A firm that rents out cleaning machines needs a compact driverless floor scrubber-dryer for clean production halls. It wets hard floors, scrubs them and picks the water up again, on its own, between machines and people. Each unit goes to a new customer every few weeks. It is pushed about by hand when it is off, rides in vans, gets knocked, and must be drained, rinsed and given new wear parts quickly in the yard. It should be a middle-priced product: cheaper than a ride-on machine, but not disposable.

The maker has a general metal shop (cutting, forming, machining, welding, coating) and an electronics bench. It buys castings, forgings, mouldings, extrusions, pressings, printed parts, rubber goods and catalogue units from outside.

| Need | Target or limit |
|---|---|
| Yearly volume | 300 |
| Scrubbed path | at least 350 mm |
| Narrowest aisle, also while steering | 750 mm |
| Turns round within | a 1,200 mm circle |
| Length, height | at most 950 and 1,200 mm |
| Mass without water | at most 115 kg |
| Water on board | 69 kg: 37 litres clean, 32 recovered |
| Travel speed | at least 1 m/s |
| Ramps between halls, all water aboard | 7% |
| Work on one charge | 2.5 h at a mean 560 W |
| Supply, to suit the firm's chargers | 25.6 V nominal |
| Suction air let out into the hall | filtered to class H13 |
| Stop button and contact stops | ISO 13849-1, PL d |
| Hand loads where it is pushed | 300 N forward, 500 N down |
| Squeegee end caught on an obstacle | 300 N rearward |
| Van transport, tanks empty | 2 g |

## Design

**1. Loads first**

I budget 95 kg dry. A first sum of the pieces comes nearer 103 kg, so I size with 103, and 172 kg with all the water.

- Ramp, with brushes and squeegee lifted: 172 x 9.81 x 0.07 = 118 N. Rolling at 2% adds 34 N, and gathering speed at 0.3 m/s² adds 52 N: 204 N in all.
- Van: half of 103 kg at 2 g on one drive axle is 1,010 N.

**2. Put the clean water in the walls**

A separate 37 litre tank over the whole inside plan (464 x 660) would be 121 mm deep plus its walls. That uses up nearly all of the height limit, lifts 37 kg to the top and buries the dirty tank. Instead the body is a hollow HDPE ring, 572 wide with 5 mm walls, around a dry shaft. Four moulded tubes tie each flank to the shaft's wall against the water's push.

The battery stands low in the shaft. A bridge over it carries the dirty tank and the electronics box.

**3. Two small discs, and the drive axle near the middle**

One 400 mm disc would push the front castor about 200 mm forward: 839 + 200 = 1,039 mm, too long. Two 203 mm discs, 204 apart, scrub 407 mm.

The drive wheels stand behind them, so the machine turns about a point near its middle. The farthest point is the front corner of the safety edge, 500 mm from the axle's centre.

Geared motors in line, about 180 mm long each, would not fit in the 292 mm between the axle clamps, where the squeegee's swing block also moves. Hub motors leave that space free. Two give 2 x 11 N m / 0.1 m = 220 N against the 204 N needed, and run at 1.2 m/s. Each 20 mm axle is clamped on its flats, 47 mm from the tyre's middle: 1,010 x 47 / 677 mm³ = 70 MPa. Levers free the brakes for pushing.

**4. Keep the drive wheels on the floor**

Five wheels on a stiff frame would lift the drive wheels at a ramp's foot. There the floor under the rear castors rises 170 x 0.07 = 12 mm against the frame. The rear castors ride on sprung rockers that give 5°, or 20 mm at the wheel. Each spring starts at about 134 N (32 mm x 4.2 N/mm).

**5. Brush deck on parallel links**

A single hinge would tilt the discs as they wear. Four 140 mm links keep the deck level through its 50 mm lift.

- Two springs add 85 N to about 85 N of weight. Each brush then needs 85 N x 0.5 x 0.077 m = 3.3 N m; its gear motor gives 6.
- Fully lifted, springs and weight pull about 310 N. The self-locking actuator gives 500.
- The actuator's pin runs in slots, so the deck floats.
- Magnets hold the discs, and two finger notches pull them off.

**6. A squeegee that gives way**

The rear blade, which wipes, spans 600 mm, 96 more than the scrubbed path on each side. On a fixed beam, a 300 N snag at the end acts 288 mm out. I let the beam swing 25° each way, which cuts the lever to 195 mm before it meets a polyurethane stop. A spring of 116 N, 51 mm behind the hinge, gives 31 N at the beam's middle, 190 mm out.

The beam is sand-cast A356 with its suction channel cast in. Two star knobs in open slots release it without tools.

**7. Suction and filtering**

A 300 W blower draws through the dirty tank. The lid of that tank is the cap's own base plate, so opening the cap opens the tank, with a 320 x 245 mouth for rinsing. A hollow seal, squeezed 8 mm, takes up the scatter of two rotomouldings. A deflector turns the water down into a waste basket, and a float shuts the air off when the tank is full. The air leaves through an H13 cassette, and a pipe takes it down below the deck.

**8. Frame and handle**

The chassis is a 4 mm S235 deck stiffened by a bent axle box. The handle is 32 x 2 aluminium tube; 500 N in the middle of its 370 mm span gives 46,250 / 1,331 = 35 MPa. Doublers under its ears bring them to about 26 MPa.

**9. Power, stops and cables**

- A 25.6 V, 60 Ah battery holds 1,536 Wh: 2.7 h at 560 W.
- The stop button and two contact edges act on a safety relay without software. It drops the contactor and the wheel drive's torque.
- One stroke of a lift lasts 6 s at most; run without a stop, its driver on the control board would overheat. So each driver is a bridge chip that shuts itself off when hot, without the program.
- Bought: hub and gear motors, actuators, castors, battery, blower, pump, valve, drives, computer, lidar, cameras, sensors, screen.
- Wheel leads leave through the axles. The harness climbs the dry shaft and enters the cap near its hinge in a slack loop. Slit grommets let leads through with their plugs on. The suction hose swings in a notch in the deck.

**10. Making 300 a year**

- Body and dirty tank: rotomoulded HDPE. The tools are cheap, but the scatter is wide, so the body's bolts run in slots that point at its middle.
- Chassis, brackets, links, straps: laser-cut and bent, with no tools of their own. Pivot holes are drilled in line after welding.
- Cap shell: vacuum-formed ABS. Covers: ABS sheet, bent hot.
- Axle clamps and knuckle: milled. Brush hubs, rollers, filler parts: turned.
- Basket and exhaust funnel: injection-moulded, for their thin walls.
- Blades and flat gaskets: die-cut.

**11. Assembly and service**

1. Weld and coat the chassis.
2. Hang the brush deck, then fit the squeegee lift and arm, castors and wheels.
3. Fit pump, battery, sensors, bridge and electronics; plug in, and close the box.
4. Lower the body over the bridge and bolt it from below. Set the dirty tank in.
5. Hinge the cap on while it stands open, then fit latches and covers.
6. Fit squeegee and brushes last, as the yard will.

With the cap open, the filter changes from below the plate. The dirty tank drains by a stretch hose, and each leg of the clean tank by a plug.

**12. Check against the brief**

| Target | Verdict |
|---|---|
| Scrubbed path | met, 407 mm |
| Aisle | met going straight, 656 mm wide; at full swing a squeegee roller reaches 367 mm from the centre line, which leaves 8 mm for the machine's own yaw, so steering is to be tested |
| Turning circle | met, 1,000 mm |
| Length, height | met with the cap shut, 839 and 1,047 mm; about 900 long with the squeegee at full swing |
| Mass | 95 to 103 kg by estimate, before the changes listed below; to be weighed |
| Water | 37 and 32 litres by estimate; to be measured |
| Speed | met in the open, 1.2 m/s; slower near people and in narrow aisles |
| Ramp | thrust is enough with brushes and squeegee lifted: 220 N against a steady 152, and 2 x 15 N m / 0.1 m = 300 N at peak against 204 while gathering speed; their drag while working, and grip on a wet ramp, to be tested |
| Run time, supply | met when new and run flat, 2.7 h at 25.6 V |
| H13 | cassette is H13; leaks round its seats to be tested |
| PL d | missed: the relay is rated so, but nothing rated holds the speed near people to what the contact edges can stop, or covers the rollers outside them; the whole chain to be tested after that |
| Hand loads | tube and ears hold, 35 and 26 MPa against the 65 or so that welding leaves these alloys; hinges and latches to be tested |
| Squeegee snag | missed: the stop's screw would yield; to be tested once the changes below are made |
| Van, 2 g | axle holds, 70 MPa where C45 yields at about 300; the rest to be tested |
| Yard work, knocks | squeegee and brushes come off without tools; the time to drain, rinse and change blades, and the harm from knocks, to be tested |
| Cost | not costed; bought parts, tools and shop hours at 300 a year still have to be summed |

Weak spots I must ask about, work out, test or change before release:

- In a snag the stop's screw is the weakest piece: 1,060 N x 8.5 mm on its 6.2 mm neck is about 380 MPa, and soft 304 stainless yields near 210. Both stop screws must become hardened steel, class 12.9. The pull also runs along the open slots, so only the knobs' grip holds the beam. That grip must be worked out, and the slots given a lip behind the washers if it falls short.
- Stopping from 0.25 m/s within the edge's 17 mm takes 316 N before any delay, so the contact stops miss their need. The approach speed must drop until the measured delay and braking path fit in those 17 mm, and a safety-rated scanner, for which the sensor bracket must make room, and a speed monitor must hold the machine to it near people.
- The squeegee rollers stand 41 mm outside the safety edge on each side. The slow field must cover them at full swing too, which makes narrow aisles slow. A single scanner in the front can't do that, so further safety-rated ones must watch both flanks; that they fit without widening the machine is still to be shown.
- The front castor passes the bumper's apron by about 2 mm when it turns round. If the castor's play and the apron's give in a bump add up to more, the apron must move forward.
- The blower motor's cooling air is not filtered. The firm must be asked whether its customers' halls allow that; if not, the vents need a filter.
- An aged battery at 80% runs only 2.2 h. So the screen calls for a new one once the battery's own counter shows less than 560 W x 2.5 h = 1,400 Wh, 91% of new, and the yard fits it before the next hire.
- The side filler suits a hose, not a bucket. Whether every hall has a hose is an open question to the firm; without one, the filler needs a clip-on spout.
- The handle is for pushing. Safe lifting by it is missed: it loads the latches, rated 300 N each, and their keepers' inserts in the plastic body. Steel ones must tie the cap to the chassis instead, each good for the whole dry machine, 103 x 9.81 = 1,010 N; how they get past the body and the rear cover is still to be worked out.

The model below doesn't have the safety-rated scanners, the speed monitor, the steel latches or the hardened stop screws yet.

design.py (build123d, millimetres) builds the pieces and their assembly, and ends with product, the parts list, where each made piece names the folder of its shop programs. Its other words: bodies: what moves as one, the first standing still; joins: how the copies of a body hold; joints: a tree, each at 0 in the pose drawn; stops: copies that meet at the end of a range; loops: pins that close a linkage; couples: gears, screws, belts and cables; rolls: how it runs on the floor; springs: their two ends; cables: drawn only; order: each copy with the way it comes from, and how far; show: about six seconds of the product at work; along: threaded on before the wire is fixed; carries: the load of its use; yearly: how many are made in a year; spec: the ratings, loads, sizes and flows of such a product; drives: what moves each axis; tools: tool points with their payload. Part 1 of 6:

FILE: design.py
"""Compact autonomous floor scrubber-dryer. x to its right, y forward, z up; the origin is on the floor under the drive axle."""

import math
from functools import cache

from build123d import *


# Body: a hollow ring that is the clean tank
BODY_W, BODY_REAR, BODY_TOP = 572, -305, 818
BODY_FRONT, BODY_FOOT, WIDEST_Y = 450, 210, 40
END_CROWN, SIDE_CROWN, REAR_CORNER, FRONT_CORNER = 1700, 6000, 115, 140
BODY_DRAFT, BODY_EDGE, TANK_WALL = 1, 11, 5
SHAFT_W, SHAFT_L, SHAFT_Y, SHAFT_R = 464, 660, 75, 70  # the dry shaft through it
REAR_ARCH = [(-345, 440), (-280, 440), (-185, 335), (-165, BODY_FOOT)]  # y, z
FRONT_ARCH = [(305, BODY_FOOT), (325, 360), (405, 470), (490, 470)]
ARCH_R, FOOT_R = 60, 25
FOOT_BOLTS = [(s * 247, y) for s in (-1, 1) for y in (-125, 125, 265)]
FOOT_SLOT, FOOT_WASHER = (8, 10), (8.4, 24, 2)  # travel and width; the slots point at the body's middle, so that it stays centred however it has shrunk
FILLER_Y, FILLER_Z, FILLER_D = -60, 784, 40
OUTLET_Y, OUTLET_Z, LEVEL_Y, LEVEL_Z, GROMMET_HOLE, GROMMET_LIP, STEM_D = -110, 245, 270, 250, 16, 2.2, 11
INSERTS, INSERT_MELT = {4: (7, 10), 8: (11, 15)}, 0.4  # heat-set in blind moulded pockets; thread: knurl, length; the knurl's interference
SINK_D, SINK_SLOT = 9, 2.5  # for ISO 10642 M4; the travel of the second screw in a leaf or keeper, for the scatter of the inserts
TIE_Y, TIE_Z, TIE_D, TIE_MOUTH, TIE_DRAFT = (-20, 150), (385, 575), 20, 9, 1  # moulded tubes tie each flank to the shaft's wall, so that the water can't swell them
BREATHER_D, MELT_R, PIN_BUILD = 3, 2, 1.1  # the wall grows a tenth thicker round the mould's small pins
PLUG_AT, PLUG_HOLE = (247, 195), 16  # a drain in the floor of each leg

# Covers
COVER_T, SEAM = 3, 3
COVER_W, COVER_Y, COVER_R = 550, -293, 105
COVER_HEM = [(-168, 148), (-228, 148), (-268, 205), (-345, 205)]
COVER_SCREWS = [(s * 110, z) for s in (-1, 1) for z in (240, 390)]
PANEL_W, PANEL_Y, PANEL_R = 542, 440, 133
PANEL_SCREWS = [(s * 66, z) for s in (-1, 1) for z in (345, 440)]
SCAN_Z, SCAN_SLOT, SCAN_FROM, SCAN_WEB_X, SCANNER_Y = 254, 28, 345, 125, 392
CAMERA_Z, CHARGER_Z, FACE_WINDOW, FACE_EARS = 372, 322, (90, 24), 54
FLOOR_CAMERA_AT, FLOOR_CAMERA_RAKE, FLOOR_WINDOW = (425, 424), 30, (400, 435)  # the upper camera sees the floor from 0.2 m ahead
SONAR_D, SONAR_X, SONAR_Z, SONAR_TURN, REAR_SONAR_X, REAR_SONAR_Z = 18, 112, 330, 52, 147, 245

# Cap
PLATE_Z, PLATE_T, CAP_INSET, CAP_TOP, CAP_T, CAP_GAP = 824, 4, 3, 935, 3.2, 0.5  # the shell thins to this from 4 mm sheet, and stands on its posts
RIM_Z = PLATE_Z + PLATE_T
CAP_LEAN, CAP_EDGE, CONSOLE_Y, CONSOLE_SLOPE, CONSOLE_BLEND = 22, 55, -48, 20, 200
BROW_Y, BROW_SLOPE, BROW_BLEND = 320, 9, 400  # the top falls away to the front
HUMP_TOP, HUMP_R, HUMP_BLEND = CAP_TOP + 15, (66, 122), 60  # it swells under the turret: radii at its top and foot
CONSOLE = Pos(0, CONSOLE_Y, CAP_TOP) * Rot(CONSOLE_SLOPE, 0, 0)
SCREEN, SCREEN_Y, BEZEL, BEZEL_T = (217, 136), -146, (252, 172), 3  # 10.1 inch
SCREEN_SCREWS = [(a * 118, b * 78) for a in (-1, 1) for b in (-1, 1)]
STOP_AT, BUTTON_AT, STOP_HOLE, BUTTON_HOLE = (-198, -138), (198, -100), 22.5, 22.25  # on the console; IEC 60947-5-1 holes
LIDAR_Y, LIDAR_D, LIDAR_H, PLINTH_H, PLINTH_FOOT, PLINTH_BORE, PLINTH_WEB = 140, 84, 70, 27, 100, 44, 8
MAST_D, MAST_WALL, MAST_PCD, MAST_HOLE_Z, LIDAR_PCD, LEAD_HOLE = 70, 2, 58, 45, 32, 16
AERIAL_X, AERIAL_HOLE = -141, 12.2
POSTS, POST_D = [(s * x, y) for s in (-1, 1) for x, y in ((188, 5), (186, 235))], 20
POST_H, MAST_H = CAP_TOP - CAP_T - RIM_Z, HUMP_TOP - CAP_T - RIM_Z
HANDLE_D, HANDLE_WALL, HANDLE_Y, HANDLE_Z = 32, 2, -352, 820
HANDLE_BOW, HANDLE_BOW_ANGLE, HANDLE_R, HANDLE_BEND, HANDLE_END_L, HAND_GAP = 900, 7.5, 120, 42, 6, 185
HANDLE_FLAT = 50  # between the bends, for the clamp of the bender
LATCH_X, LATCH_W, LATCH_LOW, LATCH_PIVOT, LATCH_OUT, KEEPER_Z, KEEPER_PITCH = 142, 28, 725, 778, 13, 761, 30
LEDGE_Z, LEDGE_OUT, LATCH_LAND, LATCH_DRAW, LATCH_SCREW_X = 737, 16, 3, 8.5, 7
HINGE_Y, HINGE_X, LEAF_W, LEAF_L, LEAF_T, LEAF_HOLES, CAP_OPEN = 458, 102, 40, 68, 4.5, (32, 60), 80
LEAF_SEAT, PILASTER_W, PILASTER_R, PILASTER_SLOPE = 3, 44, 25, 27  # from the pin to a leaf's back; two pilasters on the body's front carry the leaves
HINGE_Z, HINGE_SPACER = PLATE_Z - LEAF_SEAT, 16  # the cap's leaves turn beside the pilasters
STRUT_X, STRUT_TOP_Y, STRUT_FOOT_Y, STRUT_BALL, STRUT_RISE = 150, 330, 312, 10, 11  # DIN 71803 ball studs
CAP_RIB_X, CAP_RIB_Y, CAP_RIB_H = 168, (-265, -130, 330, 415), 40  # they keep the plate flat on its gasket against the gas spring
DOUBLER_FROM, DOUBLER_T = (160, -185), 5  # under the handle's ears; a load on the handle sets them down on the body

# Suction
TANK_W, TANK_L, TANK_Y, TANK_R, TANK_TOP, TANK_EDGE, TANK_CROWN, DIRTY_WALL = 430, 325, -50, 100, 810, 12, 1800, 7
RIB_X, RIB, RIB_R = 62, (44, 230, 22), 6  # they stiffen the floor against the vacuum
MOUTH_W, MOUTH_L, MOUTH_R, GASKET_W, GASKET_T, INLET_GASKET = 320, 245, 55, 18, 22, (16, 10)
PIPE_D, PIPE_WALL, PIPE_Y, PIPE_TOP, PIPE_BELOW = 32, 2.5, -120, 790, 30  # for a hose of 32 bore
DRAIN_D, DRAIN_AT, COCK_AT, COCK_NECK = 25, (140, -145), (185, -228), 32  # for a hose of 25 bore
BASKET_D, BASKET_NECK, BASKET_FOOT, BASKET_LOW, BASKET_RIM, BASKET_WALL = 92, 80, 70, -68, 22, 2
DEFLECTOR_D, DEFLECTOR_WALL, DEFLECTOR_FLOOR, DEFLECTOR_LOW = 62, 3, 6, 775
BLOWER_AT, BLOWER_INLET, BLOWER_EARS, CAGE_PCD, DUCT_Z, DUCT_D, DUCT_WALL, DUCT_Y = (-88, 5), 44, 72, 66, 36, 40, 2, (72, 186)
FILTER_Y, FILTER, HOOD_H, HOOD_EARS, FILTER_EARS, EAR_T = 250, (110, 120, 20), 66, 63, 68, 4
COMPUTER_AT, COMPUTER, COMPUTER_EARS = (85, 255), (120, 100, 42), (90, 114)
FLOAT_AT, FLOAT_LOW, HARNESS_AT, HARNESS_HOLE, VENT_AT, VENT_OUT, VENT_OUT_Y = (105, 20), 110, (10, 345), 40, (100, 146), (512, 96), 168
EXHAUST_AT, EXHAUST_D, EXHAUST_WALL, EXHAUST_Z, EXHAUST_HOLE = (-110, 375), 40, 2, (150, 755), 48  # the damp exhaust is piped to the floor
EXHAUST_EAR, EAR_HOLES = (84, 26), (32, 11)  # two screws hold the pipe, so that it comes out to open the electronics box
EXHAUST_R, EXHAUST_BEND, EXHAUST_END = 80, 55, 40  # two bends take the pipe over the electronics box, and under the filter
FUNNEL_WALL, FUNNEL_SOCKET, FUNNEL_RIM, FUNNEL_GASKET, FUNNEL_SQUEEZE, FUNNEL_R = 2.5, 25, 10, 12, 4, 1.5
FUNNEL_MOUTH, FUNNEL_TOP = (FILTER[0] - 8, FILTER[1] - 8), PLATE_Z - FILTER[2] + FUNNEL_SQUEEZE - FUNNEL_GASKET

# Chassis
DECK_T, DECK_W, DECK_FRONT, DECK_FRONT_R = 4, 536, 452, 127
DECK_Z = BODY_FOOT - DECK_T
MOTOR_WELL = (304, 143, 275)  # width, from y, to y
NOTCH_HALF, NOTCH_Y, NOTCH_R, TRIM_T, TRIM_W = 86, -244, 20, 1.5, 4  # the suction hose swings in it
BOX_HALF, BOX_Y, SHEET, SIDE_T, PAD_T = 186, 45, 3, 5, 10
LUG_T, LUG_W, LUG_H, PIN_HOLE = 8, 30, 25, 8.2
PORTAL_HALF, PORTAL_TOP, PORTAL_W, PORTAL_T = 160, 360, 60, 5
BUMPER_LOW, BUMPER_FROM, BUMPER_T, EDGE_Z, EDGE_H, EDGE_OUT = 115, 115, 2, 165, 56, 17
APRON_LOW, APRON_ANGLE, TOE_Z, TOE_LEAD_X = 35, 30, 68, -100  # ahead of the front castor, a second edge feels a shoe
DROP_SENSORS = [(s * x, y) for x, y in ((235, -195), (185, 400)) for s in (-1, 1)]  # one looks down at each corner, and finds a stair's edge before a wheel does
BRIDGE_HALF, BRIDGE_FOOT, BRIDGE_TOP, BRIDGE_Y = 180, 216, 445, (-175, 354)
BRIDGE_SCREWS = [(s * 203, y) for s in (-1, 1) for y in (-70, 90, 240)]
BATTERY, BATTERY_Y, BATTERY_Z, TRAY_T, STRAP_X, STRAP_REACH = (276, 175, 190), 12, 216, 2, 70, 105
SENSOR_BACK, SENSOR_STEP, SENSOR_TOP, SENSOR_W, SENSOR_T = 350, 285, 452, 160, 4
SENSOR_SCREWS = [(s * 55, 332) for s in (-1, 1)]
SCANNER_LEAD_Z, EDGE_HOLE, SPEAKER_AT, SPEAKER_EARS = BODY_FOOT + 28, 8, (135, 372), 32
SCANNER_EARS, HUB_LEAD_AT, LIFT_LEAD_AT, EDGE_LEAD_AT, EDGE_LEAD_Y, EARTH_AT = 38, (105, 113), (-30, -187), (-150, 290), 290, (-52, 64)
PUMP_AT, PUMP_EARS, VALVE_Y, VALVE_EARS, STRAINER_AT, STRAINER_EARS, BARB_Z = (-121, -126), 32, 128, 24, (-203, -248), 30, 240

# Wheels
WHEEL_D, WHEEL_W, TRACK = 200, 50, 466
AXLE_D, AXLE_FLATS, CLAMP_X, CLAMP, CLAMP_BOLTS = 20, 17, 166, (40, 60, 36), (20, 38)
BRAKE_LEVER_L, BRAKE_LEVER_Z, BRAKE_RELEASE = 135, (-39, -31), 30
PAD_Z = (WHEEL_D + AXLE_FLATS) / 2
BOX_Z = PAD_Z + PAD_T
FRONT_CASTOR_Y, REAR_CASTOR_X, REAR_CASTOR_Y = 382, 124, -140
ROCKER_W, ROCKER_T, ROCKER_PAD_Y, ROCKER_ARM_X, ROCKER_TILT = 80, 6, (-182, -80), 15, 5
ROCKER_PIVOT_Y, ROCKER_PIVOT_Z, ROCKER_EYE = 59, 70, 12  # low and far ahead of the castor, so that a step lifts the rocker in reverse too
ROCKER_LUG_X = ROCKER_ARM_X + (ROCKER_T + LUG_T) / 2 + 0.7

# Brush deck
BRUSH_D, BRUSH_X, BRUSH_Y, BRUSH_TOP, BRISTLE = 203, 102, 195, 44, 28  # 8 inch; under load the tufts of the two brushes meet
PAN_Z, PAN_T, PAN_R, PAN_RIM, PAN_RIM_Z, SKIRT_T, SKIRT_LOW, BAND_T, BAND_Z = 60, 6, 112, 3, 34, 2, 6, 1.5, 47
PAN_TOP = PAN_Z + PAN_T
GEAR_FLANGE, GEAR_BOLTS, GEAR_PILOT, SPINDLE_D, KEY = 90, 66, 50, 15, 5
HUB_D, HUB_HEX, HUB_LOW, HUB_TOP, MAGNET_PCD = 66, 36, 26, 56, 52
HUB_NOSE, HUB_CONE, SOCKET_PLAY, SOCKET_LEAD, FINGER_D = 26, 9, 1, 3, 26  # the hub's cone finds the brush's socket blind
LINK_L, LINK_W, LINK_T, LINK_SPACING, LINK_Y, LINK_Z, DECK_LIFT, SHOULDER = 140, 22, 8, 45, 205, 95, 50, 12.2  # each bush floats 2 on its pin, for the scatter of two weldments
LINK_RISE = math.degrees(math.asin(DECK_LIFT / 2 / LINK_L))
LINK_ROOT_Y, LINK_ROOT_Z = LINK_Y - LINK_L * math.cos(math.radians(LINK_RISE)), LINK_Z + DECK_LIFT / 2
CHEEK_X, CHEEK_T = BOX_HALF - SHOULDER, 6
PORTAL_Y, LIFT_PIN_Z, LIFT_LUG_X, DECK_DROP, FLOAT_SLOT, DECK_SPRING_AT, NOZZLE_AT = 200, 105, 14.3, 20, 28, (28, 104), (38, 223)
LIFT_EYE_Z = PORTAL_TOP - PORTAL_T - LUG_H
SEAT_D, SEAT_FLOOR, SEAT_SHORT, SEAT_LONG, SEAT_BORE, GUIDE_TIP = 31, 8, 14, 41, 8, 20
SPRINGS = {"deck": (39, 2.8, 8, 170), "castor": (39, 3.5, 7, 132), "squeegee": (38, 3, 4, 90)}  # outside, wire, coils, free length

# Squeegee
ARC_Y, ARC_R, ARC_ANGLE = 445, 749, 22.8
BEAM_W, BEAM_LOW, BEAM_LEDGE, BEAM_TOP, BEAM_ROOF, BEAM_WALL = 55, 24, 45, 66, 12, 7
BLADE_T, STRAP_T, BLADE_SCREW_Z, BLADE_SCREWS = 3, 1.5, 34, [-22 + 8.8 * k for k in range(6)]
BLADE_SEAT = BEAM_W / 2 - BLADE_T - STRAP_T
BLADE_FOLD = 3  # at work the blades fold over, and the beam settles this far onto its wheels; drawn straight
CHANNEL_STOP_ANGLE, CHANNEL_STOP_T = 21.2, 12
PORT_D, PORT_THREAD, PORT_BORE, KNOB_X, ROLLER_ANGLE, ROLLER_D = 32, 30, 24, 100, 22.6, 80  # the rollers stand 10 beyond the beam's ends
TRAIL_X, TRAIL_Y, TRAIL_D, TRAIL_W, FORK_HALF, FORK_T, FORK_SCREWS = 200, -342, 50, 18, 12.5, 2, (-268, -286)
TRAIL_Z, FORK_SLOT = TRAIL_D / 2 + BLADE_FOLD, 8  # the slot sets the fold
FORK_L, FORK_BAR, FORK_REACH = 30, (25, 6), FORK_SCREWS[0] - TRAIL_Y + 10
SWING_Y, SWING, SQUEEGEE_LIFT = -90, 25, 12
KNUCKLE, KNUCKLE_Y, ARM_PIVOT_Y, ARM_PIVOT_Z = (40, 106, 47.8), -75, -114, 86
ARM_T, ARM_NECK, STOP_D, STOP_REACH = 6, 60, 20, 55
ARM_BUSH_D = 18  # thick polyurethane bushes let the beam roll a degree, so that both its wheels follow the floor
KNUCKLE_Z, ARM_HALF = PAD_Z - 1.1 - KNUCKLE[2], KNUCKLE[0] / 2 + 1.2
TONGUE_Z, TONGUE_T, TONGUE_SCREW_Z, TONGUE_SCREW_X, ARM_SPRING_Y = 134, 4, 101, 10, -165
LIFT_Y, ACTUATOR_X, CRANK_X, CRANK_LONG, CRANK_SHORT, CRANK_SWING, ROPE_Y = -225, -162, 38, 57, 38, 26, -203
ACTUATOR_SHUT, ACTUATOR_OFF, ACTUATOR_FORK, CRANK_HUB_D, CRANK_HUB_BORE, CRANK_HUB_L = 175, 38, 26.6, 16, 10, 35
CRANK_LUG_Y = (LIFT_Y - LUG_T - 1.2, LIFT_Y + CRANK_HUB_L + 1.2)  # the rope pulls between the crank's two bushes

# Electronics box
EBOX, EBOX_AT, EBOX_T = (290, 215, 90), (-25, 242), 2
BOARD, BOARD_T, BOARD_R, BOARD_HOLES, STANDOFF_H = (130, 80), 1.6, 3, (120, 70), 10
CONTROL_AT, POWER_AT, DRIVE_AT, RELAY_AT, CONTACTOR_AT = (-70, -60), (70, -60), (-65, 60), (31, 60), (100, 65)  # in the box
DRIVE, DRIVE_EARS, RELAY, RELAY_EARS, CONTACTOR_EARS, ENTRY, ENTRY_EARS = (140, 80, 30), (130, 50), (24, 58, 50), 34, 32, (276, 32), 130
EBOX_SCREWS, EBOX_FLANGE, LID_SCREW_AT, LID_LIP, LID_STOP, LID_GASKET_T = [(0, -92), (53, 95)], 18, (155, 80), 12, 2, 3  # the lid stops on its clinch nuts
GLAND_AT, GLAND_HOLE, GLAND_LEADS = (-20, 48), 35, (3, 4, 5, 6, 7)  # x and z in the front wall: nothing opens upward
ISOLATOR_AT, ISOLATOR_D = (149, 160), 22
CONTROL_PLUGS = {"level": -46, "relay": -33, "rear sonar": -20, "front sonar": -7, "pump": 6, "valve": 19, "squeegee": 32, "deck": 45}  # x on the board
CONTROL_LEADS = {"supply": (42, -31), "CAN": (-40, -31), "float": (-24, -31)}  # x and y on the board
POWER_PLUGS = {"left brush": -42, "right brush": -21, "charger": 0}
POWER_LEADS = {"wheel drive": (-42, 28), "blower": (-21, 28), "control": (-44, -33), "computer": (-22, -33), "relay": (0, -33), "button": (18, -33), "coil": (34, -33),
               "switched": (16, 2), "minus": (52, -2), "plus": (46.5, 33), "contactor": (33, 33)}  # studs of different rails are 35 apart, so that no lug bridges them
CONTROL_PLUG_Y, POWER_PLUG_Y, DRIVE_PLUG_Y, ENTRY_T, ENTRY_HOLE = 20, 4, 46, 6, 8
LANES = {  # x in the box at which each cable comes up through the floor
    **{name: CONTROL_AT[0] + x for name, x in CONTROL_PLUGS.items() if name != "relay"}, **{name: POWER_AT[0] + x for name, x in POWER_PLUGS.items()},
    "battery": -103, "left wheel": -12, "right wheel": 4, "edge": 38.5, "minus": 97, "plus": POWER_AT[0] + POWER_LEADS["plus"][0]}

SIDES = (-1, 1)
UP, DOWN = (Align.CENTER, Align.CENTER, Align.MIN), (Align.CENTER, Align.CENTER, Align.MAX)
X, Y, Z = Vector(1, 0, 0), Vector(0, 1, 0), Vector(0, 0, 1)
CLEAR = {3: 3.4, 4: 4.5, 5: 5.5, 6: 6.6, 8: 9}  # ISO 273 clearance holes
CLINCH = {4: (5.4, 7.9), 5: (6.4, 8.7)}  # clinch nuts: hole, body
tan = lambda degrees: math.tan(math.radians(degrees))
grid = lambda w, h, x=0, y=0: [(x + a * w / 2, y + b * h / 2) for a in SIDES for b in SIDES]
pair = lambda half, x=0, y=0: [(x + s * half, y) for s in SIDES]
polar = lambda r, angle, x=0, y=0: (x + r * math.cos(math.radians(angle)), y + r * math.sin(math.radians(angle)))
ring = lambda pcd, n, start=0, x=0, y=0: [polar(pcd / 2, start + 360 * k / n, x, y) for k in range(n)]
on_arc = lambda x: (x, ARC_Y - math.sqrt(ARC_R**2 - x**2))


def facing(point, way, across=None):
    """A place whose z points along way."""
    return Location(Plane(Vector(point), x_dir=across, z_dir=Vector(way)))


def aimed(start, end, pin):
    """A place at start whose z points at end, and whose y lies along pin."""
    way = (Vector(end) - Vector(start)).normalized()
    return facing(start, way, Vector(pin).cross(way))


def on_wall(centre, radius, angle, z):
    """A place on the body's drafted, crowned outside; its y points up."""
    out = Vector(*polar(1, angle))
    point = Vector(*centre, z) + out * (radius - (BODY_TOP - z) * tan(BODY_DRAFT))
    return facing(point, out - Z * tan(BODY_DRAFT), Z.cross(out))


def on_flank(side, y, z):
    return on_wall((side * (BODY_W / 2 - SIDE_CROWN), WIDEST_Y), SIDE_CROWN, 90 - side * math.degrees(math.acos((y - WIDEST_Y) / SIDE_CROWN)), z)


def on_end(end, x, z):
    """A place on the body's front (end 1) or rear (end -1)."""
    return on_wall((0, (BODY_FRONT if end > 0 else BODY_REAR) - end * END_CROWN), END_CROWN, end * math.degrees(math.acos(x / END_CROWN)), z)


def in_shaft(side, y, z):
    """A place on the shaft's wall."""
    return facing((side * (SHAFT_W / 2 - (BODY_TOP - z) * tan(BODY_DRAFT)), y, z), (-side, 0, tan(BODY_DRAFT)), -Y)


def on_beam(radius, angle, z, way):
    """A place on the squeegee's arc, facing the rear (way 1) or the front (way -1)."""
    return facing((*polar(radius, angle - 90, 0, ARC_Y), z), Vector(*polar(way, angle - 90)))


LATCH_TURN = math.degrees(math.asin(LATCH_X / END_CROWN))
KEEPERS = [on_end(-1, s * LATCH_X, KEEPER_Z) for s in SIDES]
LATCHES = [Pos(*polar(END_CROWN, s * LATCH_TURN - 90, 0, BODY_REAR + END_CROWN)) * Rot(0, 0, s * LATCH_TURN) for s in SIDES]
KEEPER_SCREWS = [k * Pos(0, s * KEEPER_PITCH / 2) for k in KEEPERS for s in SIDES]
FILLER = on_flank(1, FILLER_Y, FILLER_Z)
TIES = [on_flank(s, y, z) for s in SIDES for y in TIE_Y for z in TIE_Z]
BREATHERS = [Pos(s * (BODY_W + SHAFT_W - 6) / 4, SHAFT_Y, BODY_TOP) for s in SIDES]
FOOT_INSERTS, DRAIN_PLUGS = [[facing((*p, BODY_FOOT), -Z) for p in points] for points in (FOOT_BOLTS, pair(PLUG_AT[0], 0, PLUG_AT[1]))]
OUTLETS, LEVEL = [in_shaft(s, OUTLET_Y, OUTLET_Z) for s in SIDES], in_shaft(-1, LEVEL_Y, LEVEL_Z)
BODY_LEAVES = [facing((s * HINGE_X, HINGE_Y, HINGE_Z), Y - Z * tan(BODY_DRAFT), -X) for s in SIDES]
BODY_LEAF_SCREWS = [leaf * Pos(0, -y, -LEAF_SEAT) for leaf in BODY_LEAVES for y in LEAF_HOLES]
CAP_LEAF_X = HINGE_X + LEAF_W + HINGE_SPACER + 0.5
CAP_LEAF_SCREWS = [(s * CAP_LEAF_X, HINGE_Y - y) for s in SIDES for y in LEAF_HOLES]
FRONT_SONARS = [facing((s * SONAR_X, PANEL_Y, SONAR_Z), Y) for s in SIDES] + [facing((*polar(PANEL_R, 90 - s * SONAR_TURN, s * (PANEL_W / 2 - PANEL_R), PANEL_Y - PANEL_R), SONAR_Z), (*polar(1, 90 - s * SONAR_TURN), 0)) for s in SIDES]
REAR_SONARS = [facing((s * REAR_SONAR_X, COVER_Y, REAR_SONAR_Z), -Y) for s in SIDES]
BAND_SCREWS = [(Vector(s * BRUSH_X, 0, BAND_Z), Vector(*polar(1, 90 - s * a))) for s in SIDES for a in (15, 90, 165)]  # centre, way
SWING_STOPS = [(s * (v := Vector(KNUCKLE[0] / 2 + STOP_D / 2, STOP_REACH).rotate(Axis.Z, -SWING)).X, SWING_Y + v.Y) for s in SIDES]
ROLLERS = [polar(ARC_R, s * ROLLER_ANGLE - 90, 0, ARC_Y) for s in SIDES]
CRANK_AT = Vector(CRANK_X, LIFT_Y, BODY_FOOT + LUG_H)
CRANK_EYE, CRANK_TIP = polar(CRANK_LONG, CRANK_SWING - 90), polar(CRANK_SHORT, 180 + CRANK_SWING)
STRUT_FOOT, STRUT_TOP = Vector(STRUT_X, STRUT_FOOT_Y, BRIDGE_TOP + LUG_T + STRUT_RISE), Vector(STRUT_X, STRUT_TOP_Y, PLATE_Z - LUG_H)
HINGE_AT = Vector(STRUT_X, HINGE_Y, HINGE_Z)
STRUT_SHUT, STRUT_OPEN = (STRUT_TOP - STRUT_FOOT).length, (HINGE_AT + (STRUT_TOP - HINGE_AT).rotate(Axis.X, -CAP_OPEN) - STRUT_FOOT).length


# ---- Shared features

def outline(points, radius=0):
    """A face with straight sides; radius is one number, or one for each corner."""
    radii = radius if isinstance(radius, (list, tuple)) else [radius] * len(points)
    with BuildSketch() as sketch:
        Polygon(*(points if Wire.make_polygon(points).is_closed and area(points) > 0 else points[::-1]), align=None)
        for point, r in zip(points, radii):
            if r:
                fillet(sketch.vertices().sort_by_distance((*point, 0))[0], r)
    return sketch.sketch


def area(points):
    return sum(a[0] * b[1] - b[0] * a[1] for a, b in zip(points, [*points[1:], points[0]])) / 2


def beside(points, shift):
    """The polyline that runs so far to the left of this one."""
    ways = [(Vector(b) - Vector(a)).normalized() for a, b in zip(points, points[1:])]
    lefts = [Z.cross(w) for w in (ways[0], *ways, ways[-1])]
    return [tuple(Vector(p) + (a + b) * (shift / (1 + a.dot(b))))[:2] for p, a, b in zip(points, lefts, lefts[1:])]


def bent(points, t, radius=None):
    """The section of a sheet that lies to the left of a polyline, with this inner bend radius."""
    radius = radius or t
    turns = [area(points[k - 1:k + 2]) > 0 for k in range(1, len(points) - 1)]
    near, far = [radius + t * left for left in turns], [radius + t * (not left) for left in turns]
    return outline([*points, *beside(points, t)[::-1]], [0, *near, 0, 0, *far[::-1], 0])


def leaning(sketch, low, high, level, angle):
    """A prism whose sides lean in by angle, upward from the level at which it has the sketch's size."""
    with BuildPart() as prism:
        extrude(Plane.XY.offset(low) * sketch.face(), amount=high - low, dir=Z)
        draft(prism.faces().filter_by(lambda f: abs(f.normal_at().Z) < 0.5), Plane.XY.offset(level), angle)
    return prism.part


def creases(part):
    """The edges at which two faces meet at an angle."""
    sides = {}
    for face in part.faces():
        for edge in face.edges():
            sides.setdefault(edge, []).append(face.normal_at(edge @ 0.5))
    return [edge for edge, n in sides.items() if len(n) == 2 and n[0].dot(n[1]) < 0.99]


def slot(w, h, r):
    with BuildSketch() as sketch:
        RectangleRounded(w, h, r)
    return sketch.sketch


def holes(points, d):
    """Round holes for a sketch."""
    return [Face(Wire.make_circle(d / 2, Plane((*p, 0)))) for p in points]


def bores(places, d, depth=12):
    """Drills that reach depth to both sides of each place."""
    return [place * Solid.make_cylinder(d / 2, 2 * depth, Plane.XY.offset(-depth)) for place in places]


def countersunk_slot(depth):
    """The room for an M4 countersunk screw that may stand a little off along y; z = 0 is the face."""
    with BuildPart() as room:
        with BuildSketch():
            SlotCenterToCenter(SINK_SLOT, SINK_D, rotation=90)
        extrude(amount=(CLEAR[4] - SINK_D) / 2, taper=45)
        with BuildSketch():
            SlotCenterToCenter(SINK_SLOT, CLEAR[4], rotation=90)
        extrude(amount=-depth)
    return room.part


def section(points, radius=0):
    """Half the section of a round piece, as r and z."""
    return Plane.XZ * outline(points, radius)


def crowned(rear, front, width, widest, crowns, corners, inset):
    """A rounded outline with bulging sides; crowns are the radii of its ends and flanks, corners those at the rear and front."""
    with BuildSketch() as sketch:
        ends = [(0, rear + crowns[0], 90, crowns[0]), (0, front - crowns[0], 270, crowns[0])]
        flanks = [(s * (width / 2 - crowns[1]), widest, 90, crowns[1]) for s in SIDES]
        for k, (x, y, seam, r) in enumerate(ends + flanks):
            add(Pos(x, y) * Face(Wire.make_circle(r - inset)).rotate(Axis.Z, seam), mode=Mode.INTERSECT if k else Mode.ADD)
        fillet(sketch.vertices().filter_by(lambda v: v.Y < 0), corners[0] - inset)
        fillet(sketch.vertices().sort_by(Axis.Y)[-2:], corners[1] - inset)
    return sketch.sketch


def plan(inset=0):
    """The body's outline at its top, seen from above."""
    return crowned(BODY_REAR, BODY_FRONT, BODY_W, WIDEST_Y, (END_CROWN, SIDE_CROWN), (REAR_CORNER, FRONT_CORNER), inset)

# ---- Catalogue sizes of the castors, the two buttons and the star knobs
SWIVEL_CASTOR_PLATE_D = 75  # wheel diameter
SWIVEL_CASTOR_PLATE_W = 25  # tread width
SWIVEL_CASTOR_PLATE_H = 100  # total height, floor to plate top
SWIVEL_CASTOR_PLATE_PL = 77  # plate length
SWIVEL_CASTOR_PLATE_PW = 67  # plate width
SWIVEL_CASTOR_PLATE_PT = 2.5  # plate thickness
SWIVEL_CASTOR_PLATE_HX = 61.5  # bolt holes apart, along the plate's length
SWIVEL_CASTOR_PLATE_HY = 51.5  # bolt holes apart, along its width
SWIVEL_CASTOR_PLATE_HOLE = 8.2  # bolt hole
SWIVEL_CASTOR_PLATE_OFF = 30  # axle behind the swivel axis
SWIVEL_CASTOR_PLATE_HUB = 32  # hub length, between the fork's legs
SWIVEL_CASTOR_PLATE_AXLE = 8  # axle bolt
SWIVEL_CASTOR_PLATE_T = 2.5  # fork sheet thickness
SWIVEL_CASTOR_PLATE_RACE = 50  # diameter of the swivel bearing
SWIVEL_CASTOR_PLATE_RH = 9  # height of the swivel bearing
EMERGENCY_STOP_D = 22  # threaded body in the hole
EMERGENCY_STOP_COLLAR = 29.5  # collar diameter
EMERGENCY_STOP_COLLAR_H = 11  # collar height
EMERGENCY_STOP_HEAD = 40  # mushroom head diameter
EMERGENCY_STOP_HEAD_H = 19  # head height
EMERGENCY_STOP_RISE = 39  # head's top above the panel
EMERGENCY_STOP_TRAVEL = 5  # travel to the latch
EMERGENCY_STOP_PANEL = 2  # panel thickness that it is drawn for
EMERGENCY_STOP_MAX_PANEL = 5  # thickest panel
EMERGENCY_STOP_NUT = 29  # fixing ring diameter
EMERGENCY_STOP_NUT_H = 6  # fixing ring height
EMERGENCY_STOP_DEEP = 47  # depth behind the panel's front
EMERGENCY_STOP_BLOCK_W = 10  # width of one contact block
EMERGENCY_STOP_BLOCK_L = 38  # length of the contact blocks
EMERGENCY_STOP_BLOCKS = 2  # contact blocks side by side
EMERGENCY_STOP_SCREW = 5.5  # head of a terminal screw, turned from behind
PANEL_PUSH_BUTTON_BARREL = 22  # barrel thread, major diameter
PANEL_PUSH_BUTTON_HEAD = 25  # head diameter
PANEL_PUSH_BUTTON_HEAD_H = 2.2  # head height
PANEL_PUSH_BUTTON_BUTTON = 17  # button diameter
PANEL_PUSH_BUTTON_RAISE = 0.3  # how far the button stands above the head
PANEL_PUSH_BUTTON_TRAVEL = 3  # button travel
PANEL_PUSH_BUTTON_THREAD_L = 16  # threaded length behind the panel's front
PANEL_PUSH_BUTTON_DEPTH = 30  # depth behind the panel's front, without the tabs
PANEL_PUSH_BUTTON_TABS = [[-5.5, 0], [0, 0], [5.5, 0], [0, -5.5], [0, 5.5]]  # tabs' places, x and y
PANEL_PUSH_BUTTON_TAB_L = 7  # tab length
PANEL_PUSH_BUTTON_NUT = 25  # nut across flats
PANEL_PUSH_BUTTON_PANEL = 2  # panel thickness for which the nut is drawn
PANEL_PUSH_BUTTON_RING = [19.4]  # diameter of the light ring, on lit sizes
STAR_KNOB_D = 40  # diameter over the lobes
STAR_KNOB_H = 26  # height
STAR_KNOB_HUB = 14  # hub diameter
STAR_KNOB_HUB_H = 13  # hub's face to the lobes' underside
STAR_KNOB_THREAD = 8  # thread diameter
STAR_KNOB_PITCH = 1.25  # thread pitch
STAR_KNOB_INSERT = 9  # diameter of the steel moulded in
STAR_KNOB_STUD = 16  # stud length below the hub
STAR_KNOB_BORE = 14  # depth of the stud's anchor


# ---- Tanks

def shaft_shape(grow=0):
    return leaning(Pos(0, SHAFT_Y) * slot(SHAFT_W + 2 * grow, SHAFT_L + 2 * grow, SHAFT_R + grow), BODY_FOOT - 40, BODY_TOP + 30, BODY_TOP, -BODY_DRAFT)


def body_plan(inset):
    """The body's outline with its two pilasters."""
    face, foot = HINGE_Y - LEAF_SEAT - (HINGE_Z - BODY_TOP) * tan(BODY_DRAFT), PILASTER_W / 2 + 24 / tan(PILASTER_SLOPE)
    side = beside([(foot, face - 24), (PILASTER_W / 2, face), (-PILASTER_W / 2, face), (-foot, face - 24)], inset)
    with BuildSketch() as sketch:
        add(plan(inset))
        smooth = sketch.vertices()
        with Locations(*pair(HINGE_X)):
            add(outline(side, [0, PILASTER_R - inset, PILASTER_R - inset, 0]))
        fillet([v for v in sketch.vertices() if v.Y < face - inset - 4 and smooth.sort_by_distance(v)[0].distance_to(v) > 0.01], BODY_EDGE + inset)
    return sketch.sketch


def tie_pin(inset):
    """The bore of a tie, which a pin of the mould forms; z = 0 is the body's outside."""
    r, long = TIE_D / 2 + inset, BODY_W - SHAFT_W
    return turned([(0, 5), (r + 5 * tan(TIE_DRAFT), 5), (r - long * tan(TIE_DRAFT), -long), (0, -long)])


def insert_pocket(thread, inset):
    """A pin of the mould forms it, and the wall closes behind it; z = 0 is the body's outside."""
    knurl, length = INSERTS[thread]
    r, deep = (knurl - INSERT_MELT) / 2 + inset * PIN_BUILD, length + knurl / 2 + 1 + inset * PIN_BUILD
    return turned([(0, 1), (r, 1), (r, -deep), (0, -deep)], [0, 0, r - 0.5, 0])


@cache
def body_shape(inset=0):
    """The body's outside; with an inset, the room for the water."""
    arches = beside(REAR_ARCH + FRONT_ARCH, inset)
    side = outline([*arches, (arches[-1][0], BODY_TOP - inset), (arches[0][0], BODY_TOP - inset)], [0, *[ARCH_R + inset] * 2, *[FOOT_R - inset] * 2, *[ARCH_R + inset] * 2, 0, 0, 0])
    with BuildPart() as body:
        add(leaning(body_plan(inset), BODY_FOOT - 40, BODY_TOP + 30, BODY_TOP, -BODY_DRAFT))
        add(shaft_shape(inset), mode=Mode.SUBTRACT)
        extrude(Plane.YZ * side, amount=BODY_W, both=True, mode=Mode.INTERSECT)
        fillet(creases(body.part), BODY_EDGE - inset)
        add([place * tie_pin(inset) for place in TIES], mode=Mode.SUBTRACT)
        fillet(creases(body.part), TIE_MOUTH - inset)
        add([place * insert_pocket(8, inset) for place in FOOT_INSERTS] + [place * insert_pocket(4, inset) for place in BODY_LEAF_SCREWS + KEEPER_SCREWS], mode=Mode.SUBTRACT)
        if inset:  # the melt rounds the pockets' roots inside
            fillet(creases(body.part), MELT_R)
    return body.part


BODY_HOLES = [([FILLER], FILLER_D - 4), ([*OUTLETS, LEVEL], GROMMET_HOLE), (DRAIN_PLUGS, PLUG_HOLE), (BREATHERS, BREATHER_D)]  # places, diameter


def make_body():
    with BuildPart() as body:
        add(body_shape())
        add(body_shape(TANK_WALL), mode=Mode.SUBTRACT)
        add([bore for places, d in BODY_HOLES for bore in bores(places, d, TANK_WALL + 3)], mode=Mode.SUBTRACT)
    return body.part


def make_filler_neck():
    bore, spigot, out = FILLER_D / 2 - 6, FILLER_D / 2 - 2, FILLER_D / 2
    with BuildPart() as neck:  # spin-welded into the wall; M36 x 2 for the cap
        revolve(section([(bore, -6), (spigot - 0.6, -6), (spigot, -5.4), (spigot, 0), (out + 2, 0), (out + 2, 8), (spigot - 1.6, 8), (spigot - 1.6, 11), (spigot, 11), (spigot, 18.5), (spigot - 1.5, 20), (bore, 20)]), Axis.Z)
    return neck.part


FILLER_CAP = (50, 14, 11)  # outside, height, depth of the thread


def make_filler_cap():
    d, high, deep = FILLER_CAP
    with BuildPart() as cap:
        revolve(section([(FILLER_D / 2 - 2, 0), (d / 2 - 1, 0), (d / 2, 1), (d / 2, high - 1.5), (d / 2 - 1.5, high), (1, high), (1, deep), (FILLER_D / 2 - 2, deep)]), Axis.Z)  # the small hole vents the tank
    return cap.part


TANK_H = TANK_TOP - BRIDGE_TOP
TANK_PORTS = [((0, PIPE_Y - TANK_Y), PIPE_D), ((DRAIN_AT[0], DRAIN_AT[1] - TANK_Y), DRAIN_D)]


@cache
def dirty_tank_shape(inset=0):
    w, l, high = RIB
    with BuildPart() as rib:
        add(leaning(slot(w + 2 * inset, l + 2 * inset, w / 2 - 2 + inset), -10, high + inset, 0, 10))
        fillet(rib.faces().sort_by(Axis.Z)[-1].edges(), RIB_R + inset)
    with BuildPart() as tank:
        add(leaning(crowned(-TANK_L / 2, TANK_L / 2, TANK_W, 0, [TANK_CROWN] * 2, [TANK_R] * 2, inset), inset, TANK_H - inset, TANK_H, -BODY_DRAFT))
        with Locations(*pair(RIB_X)):
            add(rib.part, mode=Mode.SUBTRACT)
        fillet(creases(tank.part), TANK_EDGE - inset)
    return tank.part


def make_dirty_tank():
    with BuildPart() as tank:
        add(dirty_tank_shape())
        add(dirty_tank_shape(DIRTY_WALL), mode=Mode.SUBTRACT)
        extrude(Pos(0, 0, TANK_H) * slot(MOUTH_W, MOUTH_L, MOUTH_R), amount=-2 * DIRTY_WALL, mode=Mode.SUBTRACT)
        for point, d in TANK_PORTS:
            add(bores([Pos(*point)], d), mode=Mode.SUBTRACT)
    return tank.part


def tube(d, wall, length):
    with BuildPart() as piece:
        with BuildSketch():
            Circle(d / 2)
            Circle(d / 2 - wall, mode=Mode.SUBTRACT)
        extrude(amount=length)
    return piece.part


def make_standpipe():
    return tube(PIPE_D, PIPE_WALL, PIPE_TOP - BRIDGE_TOP + PIPE_BELOW)


def make_drain_spigot():
    return tube(DRAIN_D, PIPE_WALL, PIPE_BELOW + DIRTY_WALL)


EXHAUST_SHIFT = Vector(BLOWER_AT[0], FILTER_Y) - Vector(EXHAUST_AT)
EXHAUST_SLANT = (EXHAUST_SHIFT.length - 2 * EXHAUST_R * (1 - math.cos(math.radians(EXHAUST_BEND)))) / math.sin(math.radians(EXHAUST_BEND))
EXHAUST_RISER = EXHAUST_Z[1] - EXHAUST_Z[0] - EXHAUST_END - 2 * EXHAUST_R * math.sin(math.radians(EXHAUST_BEND)) - EXHAUST_SLANT * math.cos(math.radians(EXHAUST_BEND))


def make_exhaust_pipe():
    """Rises from the origin, and steps aside toward x."""
    with BuildLine() as run:
        riser = Line((0, 0), (0, EXHAUST_RISER))
        out = JernArc(riser @ 1, riser % 1, EXHAUST_R, -EXHAUST_BEND)
        slant = PolarLine(out @ 1, EXHAUST_SLANT, direction=out % 1)
        back = JernArc(slant @ 1, slant % 1, EXHAUST_R, EXHAUST_BEND)
        PolarLine(back @ 1, EXHAUST_END, direction=back % 1)
    with BuildPart() as pipe:
        with BuildSketch():
            Circle(EXHAUST_D / 2)
            Circle(EXHAUST_D / 2 - EXHAUST_WALL, mode=Mode.SUBTRACT)
        sweep(path=Plane.XZ * run.wire())
    return pipe.part


def make_pipe_ear():
    """Welded to the exhaust pipe, whose middle is the origin."""
    with BuildPart() as ear:
        with BuildSketch():
            RectangleRounded(*EXHAUST_EAR, 4, align=(Align.CENTER, Align.MIN))
            Circle(EXHAUST_D / 2, mode=Mode.SUBTRACT)
            add(holes(pair(EAR_HOLES[0], 0, EAR_HOLES[1]), CLEAR[4]), mode=Mode.SUBTRACT)
        extrude(amount=SHEET)
    return ear.part


def funnel_rim(t):
    with BuildPart() as rim:
        with BuildSketch():
            RectangleRounded(FUNNEL_MOUTH[0] + 2 * FUNNEL_RIM, FUNNEL_MOUTH[1] + 2 * FUNNEL_RIM, 5 + FUNNEL_RIM)
            RectangleRounded(*FUNNEL_MOUTH, 5, mode=Mode.SUBTRACT)
        extrude(amount=t)
    return rim.part


def make_funnel_gasket():
    return funnel_rim(FUNNEL_GASKET)


FUNNEL_NECK, FUNNEL_BORE = EXHAUST_Z[1] - FUNNEL_TOP, EXHAUST_D / 2 - EXHAUST_WALL  # the pipe's end, from the rim


def funnel_cone(radius, low, grow):
    """From a circle at the neck to the mouth."""
    arcs = [Edge.make_circle(radius, Plane.XY.offset(low), 90 * k + a, 90 * k + b) for k in range(4) for a, b in ((-40, 40), (40, 50))]  # one for each side and corner of the mouth
    with BuildPart() as cone:
        loft([Face(Wire(arcs)), slot(FUNNEL_MOUTH[0] + 2 * grow, FUNNEL_MOUTH[1] + 2 * grow, 5 + grow).face()], ruled=True)
    return cone.part


def make_exhaust_funnel():
    """Sits on the exhaust pipe; the filter closes onto its rim, whose top is z = 0."""
    r, low, web = EXHAUST_D / 2 + 0.05, FUNNEL_NECK - FUNNEL_SOCKET, FUNNEL_NECK + FUNNEL_WALL
    with BuildPart() as funnel:
        add(funnel_cone(r + FUNNEL_WALL, web, FUNNEL_WALL + 1))
        extrude(slot(FUNNEL_MOUTH[0] + 2 * FUNNEL_RIM, FUNNEL_MOUTH[1] + 2 * FUNNEL_RIM, 5 + FUNNEL_RIM), amount=-FUNNEL_WALL)
        add(funnel_cone(FUNNEL_BORE, web, 0), mode=Mode.SUBTRACT)
        revolve(section([(r + 0.25, low), (r + FUNNEL_WALL - 0.3, low), (r + FUNNEL_WALL, web), (FUNNEL_BORE, web), (FUNNEL_BORE, FUNNEL_NECK), (r, FUNNEL_NECK)]), Axis.Z)
        rim = lambda k: funnel.faces().filter_by(Plane.XY).sort_by(Axis.Z)[k].inner_wires()[0].edges()
        neck = lambda radius: funnel.edges().filter_by(lambda e: abs((e @ 0.5).Z - web) + abs((e @ 0.5 - Z * web).length - radius) < 0.01)
        fillet(rim(-1), FUNNEL_R + FUNNEL_WALL)  # the wall stays even round both ends of the cone
        fillet(neck(r + FUNNEL_WALL), FUNNEL_R)
        fillet(neck(FUNNEL_BORE), FUNNEL_R + FUNNEL_WALL)
        fillet(rim(-2), FUNNEL_R)
    return funnel.part


BASKET_HUB, BASKET_LEDGE = PIPE_D / 2 + 0.5, BASKET_D / 2 - BASKET_RIM * tan(1.5)
BASKET_MOUTH, BASKET_FLOOR = BASKET_HUB - BASKET_LOW * tan(1), BASKET_LOW + BASKET_WALL
BASKET_INSIDE = [  # r, z: from the rim down the wall, and up the hub to its lip
    (BASKET_D / 2 - BASKET_WALL, BASKET_RIM), (BASKET_LEDGE - BASKET_WALL, BASKET_WALL), (BASKET_NECK / 2 - BASKET_WALL, BASKET_WALL), (BASKET_FOOT / 2 - BASKET_WALL, BASKET_FLOOR),
    (BASKET_MOUTH + BASKET_WALL, BASKET_FLOOR), (BASKET_HUB + BASKET_WALL, BASKET_WALL), (BASKET_HUB - PIPE_WALL, BASKET_WALL)]
BASKET_ROUNDS = [0, 0.8, 0, 0.8, 0.8, 0, 0]


def make_basket():
    """Hangs on the standpipe's end, at z = 0; the deflector turns the water down into it."""
    outside = [(BASKET_MOUTH, BASKET_LOW), (BASKET_FOOT / 2, BASKET_LOW), (BASKET_NECK / 2, 0), (BASKET_LEDGE, 0), (BASKET_D / 2, BASKET_RIM)]
    with BuildPart() as basket:
        revolve(section([*outside, *BASKET_INSIDE, (BASKET_HUB - PIPE_WALL, 0), (BASKET_HUB, 0)], [0, 0, 0.8, 0, 0, *BASKET_ROUNDS, 0, 0.5]), Axis.Z)
        with BuildSketch(Plane.XY.offset(BASKET_LOW)):  # the slots run up the sloping wall, along the mould's pull
            with PolarLocations(BASKET_FOOT / 2 + 1, 16):
                Rectangle(14, 4.5)
        extrude(amount=BASKET_RIM - BASKET_LOW, taper=0.6, mode=Mode.SUBTRACT)
    return basket.part


def make_deflector():
    """Hangs from the cap plate at z = 0, over the standpipe's mouth and inside the basket."""
    r, bore, low = DEFLECTOR_D / 2, DEFLECTOR_D / 2 - DEFLECTOR_WALL, DEFLECTOR_LOW - PLATE_Z
    with BuildPart() as cup:
        revolve(section([(CLEAR[4] / 2, 0), (r, 0), (r, low), (bore, low), (bore, -DEFLECTOR_FLOOR), (CLEAR[4] / 2, -DEFLECTOR_FLOOR)]), Axis.Z)
    return cup.part


def make_tank_gasket():
    """Squeezed by 8, it seals on a tank that is 6 too tall or too short, with 65 N in all; its hollow is not drawn."""
    with BuildPart() as gasket:
        with BuildSketch():
            RectangleRounded(MOUTH_W + 4 + 2 * GASKET_W, MOUTH_L + 4 + 2 * GASKET_W, MOUTH_R + 2 + GASKET_W)
            RectangleRounded(MOUTH_W + 4, MOUTH_L + 4, MOUTH_R + 2, mode=Mode.SUBTRACT)
        extrude(amount=GASKET_T)
        fillet(gasket.faces().sort_by(Axis.Z)[0].edges(), GASKET_W / 2 - 1)
    return gasket.part


# ---- Covers

def wrapped(width, y, radius, side):
    """A cover that is flat across its middle and wraps round both corners, trimmed to a side view."""
    way = math.copysign(1, y)
    with BuildLine() as run:
        FilletPolyline((way * width / 2, 0, 0), (way * width / 2, y, 0), (-way * width / 2, y, 0), (-way * width / 2, 0, 0), radius=radius)
    skin = Shell.extrude(run.wire(), Z * BODY_TOP) & Solid.extrude((Plane.YZ.offset(-BODY_W) * side).face(), X * 2 * BODY_W)
    return Solid.thicken(Shell(skin.faces()), COVER_T)


def make_rear_cover():
    arch = beside(REAR_ARCH, -SEAM)
    with BuildPart() as cover:
        add(wrapped(COVER_W, COVER_Y, COVER_R, outline([*arch[:3], (COVER_HEM[0][0], BODY_FOOT), *COVER_HEM], [0, ARCH_R - SEAM, ARCH_R - SEAM, 0, 15, 25, 25, 0])))
        add(bores([facing((x, COVER_Y, z), Y) for x, z in COVER_SCREWS], CLEAR[5]) + bores(REAR_SONARS, SONAR_D + 0.4), mode=Mode.SUBTRACT)
    return cover.part


def face_windows(y):
    """The openings for the charge contacts and the two cameras."""
    low, high = FLOOR_WINDOW
    return [Plane.XZ.offset(-y) * Pos(0, z) * slot(FACE_WINDOW[0] + 1, h, 6) for z, h in ((CHARGER_Z, FACE_WINDOW[1] + 1), (CAMERA_Z, FACE_WINDOW[1] + 1), ((low + high) / 2, high - low))]


def make_front_panel():
    arch, low = beside(FRONT_ARCH, -SEAM), BODY_FOOT + SEAM
    with BuildSketch() as side:
        add(outline([(arch[0][0] + 0.5, low), *arch[1:], (arch[3][0], low)], [8, ARCH_R - SEAM, ARCH_R - SEAM, 0, 0]))
        with Locations((SCAN_FROM + 100, SCAN_Z)):
            SlotOverall(200, SCAN_SLOT, mode=Mode.SUBTRACT)
    with BuildPart() as panel:
        add(wrapped(PANEL_W, PANEL_Y, PANEL_R, side.sketch))
        with Locations(*[(s * SCAN_WEB_X, PANEL_Y - COVER_T / 2, SCAN_Z) for s in SIDES]):
            Box(6, COVER_T, SCAN_SLOT)
        add(bores([facing((x, PANEL_Y, z), Y) for x, z in PANEL_SCREWS], CLEAR[5]) + bores(FRONT_SONARS, SONAR_D + 0.4), mode=Mode.SUBTRACT)
        for window in face_windows(PANEL_Y):
            extrude(window, amount=10, both=True, mode=Mode.SUBTRACT)
    return panel.part

# ---- Cap

@cache
def cap_shape(inset=0):
    """The cap's outside, running on below its rim; with an inset, its inside."""
    low, rear, front = RIM_Z - 130, BODY_REAR - 100, BODY_FRONT + 100
    top = beside([(front, CAP_TOP - (front - BROW_Y) * tan(BROW_SLOPE)), (BROW_Y, CAP_TOP), (CONSOLE_Y, CAP_TOP), (rear, CAP_TOP - (CONSOLE_Y - rear) * tan(CONSOLE_SLOPE))], inset)
    side = outline([*top, (rear, low), (front, low)], [0, BROW_BLEND - inset, CONSOLE_BLEND - inset, 0, 0, 0])
    with BuildPart() as cap:
        add(leaning(plan(CAP_INSET + inset / math.cos(math.radians(CAP_LEAN))), RIM_Z - 66, CAP_TOP + 20, RIM_Z, CAP_LEAN))
        extrude(Plane.YZ * side, amount=BODY_W, both=True, mode=Mode.INTERSECT)
        fillet([edge for edge in creases(cap.part) if edge.center().Z > RIM_Z - 50], CAP_EDGE - inset)
        hump = beside([(HUMP_R[1] + 10, CAP_TOP), (HUMP_R[1], CAP_TOP), (HUMP_R[0], HUMP_TOP), (0, HUMP_TOP)], inset)[1:]
        add(Pos(0, LIDAR_Y) * turned([*hump, (0, CAP_TOP - 10), (hump[0][0], CAP_TOP - 10)], [0, HUMP_BLEND - inset, 0, 0, 0]))
        fillet([edge for edge in creases(cap.part) if edge.center().Z > RIM_Z], HUMP_BLEND + inset)
    return cap.part


SCREEN_AT = CONSOLE * Pos(0, SCREEN_Y)
WINDOW = (SCREEN[0] + 3, SCREEN[1] + 3, 4.5)
MAST_SCREWS = ring(MAST_PCD, 3, 90, 0, LIDAR_Y)
CAP_HOLES = [  # places, diameter
    ([SCREEN_AT * Pos(*p) for p in SCREEN_SCREWS], CLEAR[3]), ([CONSOLE * Pos(*STOP_AT)], STOP_HOLE), ([CONSOLE * Pos(*BUTTON_AT)], BUTTON_HOLE),
    ([Pos(*p, HUMP_TOP) for p in MAST_SCREWS], CLEAR[6]), ([Pos(0, LIDAR_Y, HUMP_TOP)], LEAD_HOLE), ([Pos(AERIAL_X, LIDAR_Y, CAP_TOP)], AERIAL_HOLE)]


def make_cap_shell():
    with BuildPart() as cap:
        add(cap_shape())
        add(cap_shape(CAP_T), mode=Mode.SUBTRACT)
        split(bisect_by=Plane.XY.offset(RIM_Z + CAP_GAP))
        extrude(SCREEN_AT * slot(*WINDOW), amount=10, both=True, mode=Mode.SUBTRACT)
        add([bore for places, d in CAP_HOLES for bore in bores(places, d, 6)], mode=Mode.SUBTRACT)
    return cap.part


POST_PILOT = (3.3, 18)  # for a 4.2 thread-forming screw: diameter, depth


def make_cap_post():
    d, deep = POST_PILOT
    with BuildPart() as post:
        revolve(section([(d / 2, 0), (POST_D / 2, 0), (POST_D / 2, POST_H), (0, POST_H), (0, deep + 1), (d / 2, deep)]), Axis.Z)
    return post.part


def screen_frame(t, screw_hole):
    with BuildPart() as frame:
        with BuildSketch():
            RectangleRounded(*BEZEL, 10)
            RectangleRounded(SCREEN[0] + 0.6, SCREEN[1] + 0.6, 3.3, mode=Mode.SUBTRACT)
            add(holes(SCREEN_SCREWS, screw_hole), mode=Mode.SUBTRACT)
        extrude(amount=t)
    return frame.part


def make_bezel():
    return screen_frame(BEZEL_T, CLEAR[3])


def make_screen_gasket():
    return screen_frame(3, 7)  # the display's bosses stand through it


def handle_path(inward=0):
    """The handle's middle line from its left end to its right, or a line so far inside it."""
    with BuildLine():
        bow = JernArc((0, HANDLE_Y + inward), (1, 0), HANDLE_BOW - inward, HANDLE_BOW_ANGLE)
        link = PolarLine(bow @ 1, HANDLE_FLAT, direction=bow % 1)
        bend = JernArc(link @ 1, link % 1, HANDLE_R - inward, HANDLE_BEND)
    points = [e @ k for e, k in ((bow, 1), (link, 1), (bend, 0.5), (bend, 1))] + [bend @ 1 + (bend % 1) * HANDLE_END_L]
    left = [Vector(-p.X, p.Y) for p in points]
    with BuildLine() as path:
        Line(left[4], left[3])
        ThreePointArc(left[3], left[2], left[1])
        Line(left[1], left[0])
        ThreePointArc(left[0], bow @ 0, points[0])
        Line(points[0], points[1])
        ThreePointArc(*points[1:4])
        Line(points[3], points[4])
    return path.edges(), points[4], bend % 1


def make_handle():
    edges, end, way = handle_path()
    with BuildPart() as handle:
        with BuildSketch(Plane(end, z_dir=way)):
            Circle(HANDLE_D / 2)
            Circle(HANDLE_D / 2 - HANDLE_WALL, mode=Mode.SUBTRACT)
        sweep(path=Wire(edges))
    return handle.part


HANGER_SCREWS = pair(LATCH_SCREW_X, 0, 1 - LATCH_OUT)
LATCH_SCREWS = [tuple((place * Pos(*p)).position)[:2] for place in LATCHES for p in HANGER_SCREWS]
BLOWER_MOUNTS, CAGE_SCREWS = ring(2 * BLOWER_EARS, 3, 30, *BLOWER_AT), ring(CAGE_PCD, 3, 90, *BLOWER_AT)
